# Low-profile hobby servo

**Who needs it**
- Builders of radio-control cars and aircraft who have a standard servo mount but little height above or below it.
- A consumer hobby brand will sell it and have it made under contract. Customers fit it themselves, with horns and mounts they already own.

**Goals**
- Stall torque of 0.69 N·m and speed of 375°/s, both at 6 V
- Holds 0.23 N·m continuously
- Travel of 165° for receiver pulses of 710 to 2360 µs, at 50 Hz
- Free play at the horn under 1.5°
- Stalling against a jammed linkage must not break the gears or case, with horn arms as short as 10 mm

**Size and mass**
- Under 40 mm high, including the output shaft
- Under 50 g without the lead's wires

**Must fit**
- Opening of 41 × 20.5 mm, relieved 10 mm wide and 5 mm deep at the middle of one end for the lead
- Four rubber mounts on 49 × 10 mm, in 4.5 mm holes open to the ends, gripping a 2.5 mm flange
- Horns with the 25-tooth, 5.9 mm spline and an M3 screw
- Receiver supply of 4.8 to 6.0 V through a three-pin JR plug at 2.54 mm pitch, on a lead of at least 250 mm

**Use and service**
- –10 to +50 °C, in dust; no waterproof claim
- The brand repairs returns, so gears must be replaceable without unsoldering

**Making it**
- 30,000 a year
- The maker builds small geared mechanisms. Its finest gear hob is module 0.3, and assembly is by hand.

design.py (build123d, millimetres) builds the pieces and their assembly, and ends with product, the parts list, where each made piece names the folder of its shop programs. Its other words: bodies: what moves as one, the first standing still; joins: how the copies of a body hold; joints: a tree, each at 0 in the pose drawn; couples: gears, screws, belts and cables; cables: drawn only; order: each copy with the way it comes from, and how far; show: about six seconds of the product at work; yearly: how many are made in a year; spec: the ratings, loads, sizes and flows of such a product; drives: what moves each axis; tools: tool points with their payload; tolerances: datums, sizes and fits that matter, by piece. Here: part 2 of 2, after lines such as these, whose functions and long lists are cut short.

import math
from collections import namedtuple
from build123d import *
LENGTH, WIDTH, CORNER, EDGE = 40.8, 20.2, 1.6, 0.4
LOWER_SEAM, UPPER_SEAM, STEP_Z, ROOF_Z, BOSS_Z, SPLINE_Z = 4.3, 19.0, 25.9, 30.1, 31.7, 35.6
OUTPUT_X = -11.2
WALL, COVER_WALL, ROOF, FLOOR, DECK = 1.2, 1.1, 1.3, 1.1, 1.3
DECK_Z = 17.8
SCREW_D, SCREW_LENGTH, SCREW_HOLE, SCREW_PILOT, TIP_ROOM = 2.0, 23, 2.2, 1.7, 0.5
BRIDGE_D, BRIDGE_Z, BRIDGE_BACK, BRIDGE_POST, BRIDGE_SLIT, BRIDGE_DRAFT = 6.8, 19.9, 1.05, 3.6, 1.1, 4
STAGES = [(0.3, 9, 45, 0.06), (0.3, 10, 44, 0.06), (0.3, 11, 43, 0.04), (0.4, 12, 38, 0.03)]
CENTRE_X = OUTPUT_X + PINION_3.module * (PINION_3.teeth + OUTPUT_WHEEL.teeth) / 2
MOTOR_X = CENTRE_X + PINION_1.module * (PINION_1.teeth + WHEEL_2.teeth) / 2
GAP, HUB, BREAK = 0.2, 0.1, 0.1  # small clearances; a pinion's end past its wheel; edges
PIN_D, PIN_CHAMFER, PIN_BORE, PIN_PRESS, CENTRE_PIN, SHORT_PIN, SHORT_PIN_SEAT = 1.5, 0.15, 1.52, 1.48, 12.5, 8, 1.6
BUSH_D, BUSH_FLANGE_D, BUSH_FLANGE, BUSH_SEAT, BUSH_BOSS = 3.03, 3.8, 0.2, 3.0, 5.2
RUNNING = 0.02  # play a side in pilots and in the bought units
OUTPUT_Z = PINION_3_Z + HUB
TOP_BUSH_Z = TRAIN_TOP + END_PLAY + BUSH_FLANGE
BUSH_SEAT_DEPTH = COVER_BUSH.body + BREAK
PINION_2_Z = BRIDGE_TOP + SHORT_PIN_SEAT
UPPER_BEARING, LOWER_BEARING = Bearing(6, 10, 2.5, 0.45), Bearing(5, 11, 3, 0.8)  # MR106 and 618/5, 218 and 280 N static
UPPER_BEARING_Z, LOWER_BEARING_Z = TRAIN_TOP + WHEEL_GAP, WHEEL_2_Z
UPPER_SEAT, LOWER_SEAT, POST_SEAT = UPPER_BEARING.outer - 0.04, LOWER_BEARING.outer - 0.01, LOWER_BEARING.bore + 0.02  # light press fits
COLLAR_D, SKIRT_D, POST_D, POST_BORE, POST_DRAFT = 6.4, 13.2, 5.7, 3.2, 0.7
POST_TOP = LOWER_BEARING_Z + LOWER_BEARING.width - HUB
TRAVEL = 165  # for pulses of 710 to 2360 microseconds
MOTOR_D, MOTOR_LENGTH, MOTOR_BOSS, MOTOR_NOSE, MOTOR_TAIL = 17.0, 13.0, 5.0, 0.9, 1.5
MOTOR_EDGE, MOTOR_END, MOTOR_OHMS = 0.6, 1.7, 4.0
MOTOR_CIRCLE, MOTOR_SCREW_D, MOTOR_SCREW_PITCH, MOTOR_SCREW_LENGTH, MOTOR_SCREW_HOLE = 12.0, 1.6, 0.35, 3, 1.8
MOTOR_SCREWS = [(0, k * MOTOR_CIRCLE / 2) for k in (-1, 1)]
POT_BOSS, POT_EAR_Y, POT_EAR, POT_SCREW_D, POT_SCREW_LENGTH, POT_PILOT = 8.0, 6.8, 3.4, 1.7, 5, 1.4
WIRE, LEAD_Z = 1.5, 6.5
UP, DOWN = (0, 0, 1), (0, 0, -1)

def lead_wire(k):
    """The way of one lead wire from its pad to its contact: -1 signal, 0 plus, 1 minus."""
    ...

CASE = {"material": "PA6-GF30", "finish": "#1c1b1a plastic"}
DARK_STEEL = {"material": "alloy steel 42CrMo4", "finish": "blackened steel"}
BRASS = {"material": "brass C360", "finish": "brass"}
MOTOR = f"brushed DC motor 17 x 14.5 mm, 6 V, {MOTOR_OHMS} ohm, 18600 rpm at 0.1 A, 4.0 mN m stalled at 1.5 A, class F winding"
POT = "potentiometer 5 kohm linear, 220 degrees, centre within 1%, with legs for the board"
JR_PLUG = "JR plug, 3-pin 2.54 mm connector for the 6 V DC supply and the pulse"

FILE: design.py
def hard_pin(length):
    return {"bought": f"hardened and ground dowel pin {PIN_D}x{length}, h6, 60 HRC", "material": "bearing steel 100Cr6", "finish": "steel"}


def hinge(name, moves, x, **more):
    return {"name": name, "type": "hinge", "on": "case", "moves": moves, "at": [x, 0, OUTPUT_Z], "axis": UP, **more}


def mesh(follows, drive, stage, *between):
    _, pinion_teeth, wheel_teeth, _ = STAGES[stage]
    return {"follows": follows, "drive": drive, "ratio": -wheel_teeth / pinion_teeth, "between": list(between)}


def put(*copies, way=UP, travel=15):
    return {"put": list(copies), "from": way, "travel": travel}


def datums(*registers):
    """The upper seam, then the walls of two round seats, each given as x, z and diameter."""
    return [[0, (WIDTH - COVER_WALL) / 2, UPPER_SEAM], *[[x, diameter / 2, z] for x, z, diameter in registers]]


def centred(x, z, diameter):
    return {"at": [x, 0, z], "d": diameter, "position": 0.11}


def placed(*point):
    return {"at": list(point), "place": 0.08}


product = {
    "name": "Low-profile analog hobby servo",
    "yearly": 30000,
    "pieces": {
        "Top cover": {"folder": "top_cover", **CASE},
        "Middle case": {"folder": "middle_case", **CASE},
        "Bottom cover": {"folder": "bottom_cover", **CASE},
        "Output gear": {"folder": "output_gear", "material": "stainless steel 420", "finish": "stainless steel"},
        "Third wheel": {"folder": "third_wheel", **DARK_STEEL},
        "Third pinion": {"folder": "third_pinion", **DARK_STEEL},
        "Second wheel": {"folder": "second_wheel", **BRASS},
        "Second pinion": {"folder": "second_pinion", **DARK_STEEL},
        "First wheel": {"folder": "first_wheel", **BRASS},
        "First pinion": {"folder": "first_pinion", **DARK_STEEL},
        "Motor pinion": {"folder": "motor_pinion", **BRASS},
        "Pin bush": {"folder": "pin_bush", **BRASS},
        "Deck bush": {"folder": "deck_bush", **BRASS},
        "Amplifier board": {"folder": "amplifier_board", "material": "FR4", "finish": "green plastic"},
        "Foam pad": {"folder": "foam_pad", "material": "foam", "finish": "black foam"},
        "Grommet": {"folder": "grommet", "material": "rubber EPDM", "finish": "black rubber"},
        "Case screw": {"bought": f"TAPPING {SCREW_D:g}x{SCREW_LENGTH}", "finish": "blackened steel"},
        "Potentiometer screw": {"bought": f"TAPPING {POT_SCREW_D}x{POT_SCREW_LENGTH}"},
        "Motor screw": {"bought": f"ISO7045 M{MOTOR_SCREW_D}x{MOTOR_SCREW_LENGTH}"},
        "Centre pin": hard_pin(CENTRE_PIN),
        "Short pin": hard_pin(SHORT_PIN),
        "Upper bearing inner ring": {"bought": "ball bearing MR106 6x10x2.5", "material": "bearing steel 100Cr6", "finish": "steel", "grams": 0.2},
        "Upper bearing outer ring": {"bought": "ball bearing MR106 6x10x2.5", "material": "bearing steel 100Cr6", "finish": "steel", "grams": 0.4},
        "Lower bearing inner ring": {"bought": "ball bearing 618/5 5x11x3", "material": "bearing steel 100Cr6", "finish": "steel", "grams": 0.3},
        "Lower bearing outer ring": {"bought": "ball bearing 618/5 5x11x3", "material": "bearing steel 100Cr6", "finish": "steel", "grams": 0.9},
        "Motor": {"bought": MOTOR, "material": "steel", "finish": "zinc steel", "grams": 9.5, "threads": [
            {"male": False, "d": MOTOR_SCREW_D, "pitch": MOTOR_SCREW_PITCH, "from": [x, y, 0], "to": [x, y, -MOTOR_END - TIP_ROOM]} for x, y in MOTOR_SCREWS]},
        "Motor rotor": {"bought": MOTOR, "material": "steel", "finish": "steel", "grams": 4},
        "Potentiometer": {"bought": POT, "finish": "black plastic", "grams": 1.0},
        "Potentiometer shaft": {"bought": POT, "finish": "black plastic", "grams": 0.2},
        "Plug": {"bought": JR_PLUG, "finish": "#2b2b2d plastic", "grams": 0.3},
        "Plug contact": {"bought": JR_PLUG, "material": "phosphor bronze", "finish": "gold", "grams": 0.1},
    },
    "bodies": {
        "case": ["Middle case-1"],
        "output": ["Output gear-1", "Upper bearing inner ring-1", "Lower bearing outer ring-1", "Potentiometer shaft-1"],
        "gear 3": ["Third wheel-1", "Third pinion-1"],
        "gear 2": ["Second wheel-1", "Second pinion-1"],
        "gear 1": ["First wheel-1", "First pinion-1"],
        "rotor": ["Motor rotor-1", "Motor pinion-1"],
    },
    "joins": [
        ["Third pinion-1", "Third wheel-1", "press"], ["Second pinion-1", "Second wheel-1", "press"], ["First pinion-1", "First wheel-1", "press"],
        ["Motor pinion-1", "Motor rotor-1", "press"], ["Centre pin-1", "Deck bush-1", "press"],
        ["Deck bush-1", "Middle case-1", "press"], ["Pin bush-1", "Top cover-1", "press"], ["Pin bush-2", "Top cover-1", "press"],
        ["Upper bearing outer ring-1", "Top cover-1", "press"],
        ["Lower bearing outer ring-1", "Output gear-1", "press"], ["Lower bearing inner ring-1", "Middle case-1", "press"],
        ["Amplifier board-1", "Motor-1", "solder"], ["Amplifier board-1", "Potentiometer-1", "solder"], ["Foam pad-1", "Bottom cover-1", "glue"],
    ],
    "joints": [
        hinge("output", "output", OUTPUT_X, range=[-TRAVEL / 2, TRAVEL / 2]),
        hinge("gear 3", "gear 3", CENTRE_X), hinge("gear 2", "gear 2", MOTOR_X), hinge("gear 1", "gear 1", CENTRE_X), hinge("rotor", "rotor", MOTOR_X),
    ],
    "couples": [
        mesh("gear 3", "output", 3, "Third pinion-1", "Output gear-1"),
        mesh("gear 2", "gear 3", 2, "Second pinion-1", "Third wheel-1"),
        mesh("gear 1", "gear 2", 1, "First pinion-1", "Second wheel-1"),
        mesh("rotor", "gear 1", 0, "Motor pinion-1", "First wheel-1"),
    ],
    # Behind 0.25 ohm of bridge and lead the motor (2.88 mN m/A) stalls at 1.41 A with 3.8 mN m, and turns the free train at 18100 rpm: 398 deg/s, and 311 at 4.8 V.
    # 3.8 mN m x 272.3 is 0.69 N m at the worst efficiency, 0.67, and 0.85 N m at the best, 0.82. Holding 0.23 N m puts 1.2 W into the winding.
    "drives": [{"joint": "output", "by": ["Motor-1", "Motor rotor-1"], "rated": 0.23, "peak": 0.69, "speed": 375, "brake": False}],
    "tools": [{"on": "Output gear-1", "at": [OUTPUT_X, 0, SPLINE_Z], "payload_kg": 3.5}],  # the stall force at the end of a 20 mm horn, which is not supplied
    # Supply: 4.8 to 6 V from the receiver, good for 6 A, by the lead's middle (plus) and outer black (minus) wires to J1; 3.3 V, 1 mA from U2.
    # Command: 3 to 5 V pulses, by the grey wire to J1 and the comparators U1. Without pulses the bridge shorts the motor.
    # Motor: 1.41 A stalled and 2.7 A for an instant as it reverses, from the bridge Q2 to Q5 (5 A), by its two tags in the board (M1).
    # After 5 s above 0.6 A the board holds the motor to 0.6 A until it needs less.
    # Plus on its -y tag turns motor and output clockwise, seen from the spline, and the wiper's voltage rises.
    # Potentiometer: 3.3 V and 0.7 mA, wiper to U1, by its three legs in the board (RV1). There is no brake, fan or stop button.
    "cables": [{"d": WIRE, "finish": finish, "through": lead_wire(k)} for k, finish in ((-1, "#8c887c plastic"), (0, "black plastic"), (1, "black plastic"))],
    "order": [
        put("Middle case-1"),
        {"group": "centre pin", "steps": [put("Deck bush-1"), put("Centre pin-1")]},
        put("@centre pin"),
        put("Potentiometer-1", "Potentiometer shaft-1", way=DOWN, travel=25),
        put("Potentiometer screw-1", way=DOWN),
        {"group": "motor", "steps": [put("Motor-1", "Motor rotor-1"), put("Motor pinion-1")]},
        put("@motor", way=DOWN, travel=20),
        put("Motor screw-1", "Motor screw-2"),
        put("Grommet-1", "Amplifier board-1", way=DOWN),  # both come on the lead; the board passes over the tags and legs, which are soldered from below
        put("Short pin-1"),
        {"group": "gear 1", "steps": [put("First wheel-1"), put("First pinion-1")]},
        put("@gear 1"),
        {"group": "gear 2", "steps": [put("Second wheel-1"), put("Second pinion-1")]},
        put("@gear 2"),
        {"group": "output", "steps": [put("Output gear-1"), put("Lower bearing outer ring-1", "Lower bearing inner ring-1", way=DOWN)]},
        put("@output"),
        {"group": "gear 3", "steps": [put("Third wheel-1"), put("Third pinion-1", way=DOWN)]},
        put("@gear 3"),
        {"group": "top", "steps": [put("Top cover-1"), put("Pin bush-1", "Pin bush-2", way=DOWN),
                                   put("Upper bearing inner ring-1", "Upper bearing outer ring-1", way=DOWN)]},
        put("@top", travel=20),
        {"group": "bottom", "steps": [put("Bottom cover-1"), put("Foam pad-1")]},
        put("@bottom", way=DOWN),
        put(*[f"Case screw-{k}" for k in (1, 2, 3, 4)], way=DOWN, travel=25),
        put("Plug-1", *[f"Plug contact-{k}" for k in (1, 2, 3)]),
    ],
    "show": [{"move": {"output": 50}, "seconds": 0.8}, {"move": {"output": -50}, "seconds": 1.2}, {"move": {"output": TRAVEL / 2}, "seconds": 1.4},
             {"move": {"output": -TRAVEL / 2}, "seconds": 1.7}, {"move": {"output": 0}, "seconds": 0.9}],
    # From the centre pin's seat the moulds hold the other shafts to 0.055 each way; the gears' float stays between 0.04 and 0.36
    "tolerances": {
        "Middle case": {"datums": datums((CENTRE_X, DECK_Z - DECK / 2, BUSH_SEAT), (OUTPUT_X, POST_TOP - 1, POST_SEAT)), "features": [
            centred(OUTPUT_X, POST_TOP - 1, POST_SEAT), centred(MOTOR_X, DECK_Z - DECK / 2, MOTOR_BOSS + 2 * RUNNING), centred(MOTOR_X, PINION_2_Z - 1, PIN_D),
            placed(OUTPUT_X, POST_D / 2 - BREAK, LOWER_BEARING_Z), placed(CENTRE_X, BUSH_BOSS / 2, DECK_Z), placed(MOTOR_X, BRIDGE_POST / 3, PINION_2_Z)]},
        "Top cover": {"datums": datums((CENTRE_X, TOP_BUSH_Z + BUSH_SEAT_DEPTH / 2, BUSH_SEAT), (OUTPUT_X, UPPER_BEARING_Z + 1, UPPER_SEAT)), "features": [
            centred(OUTPUT_X, UPPER_BEARING_Z + 1, UPPER_SEAT), centred(MOTOR_X, TOP_BUSH_Z + BUSH_SEAT_DEPTH / 2, BUSH_SEAT),
            placed(OUTPUT_X, UPPER_SEAT / 2 - GAP, UPPER_BEARING_Z + UPPER_BEARING.width), *[placed(x, BUSH_FLANGE_D / 2, TOP_BUSH_Z) for x in (CENTRE_X, MOTOR_X)]]}},
    "spec": {"grams": 45, "size": [None, None, SPLINE_Z], "volts": 6, "celsius": [-10, 50], "loads": [{"joint": "output", "newton_metres": 0.85}], "mates": [["Output gear-1", "M3"]]},
}
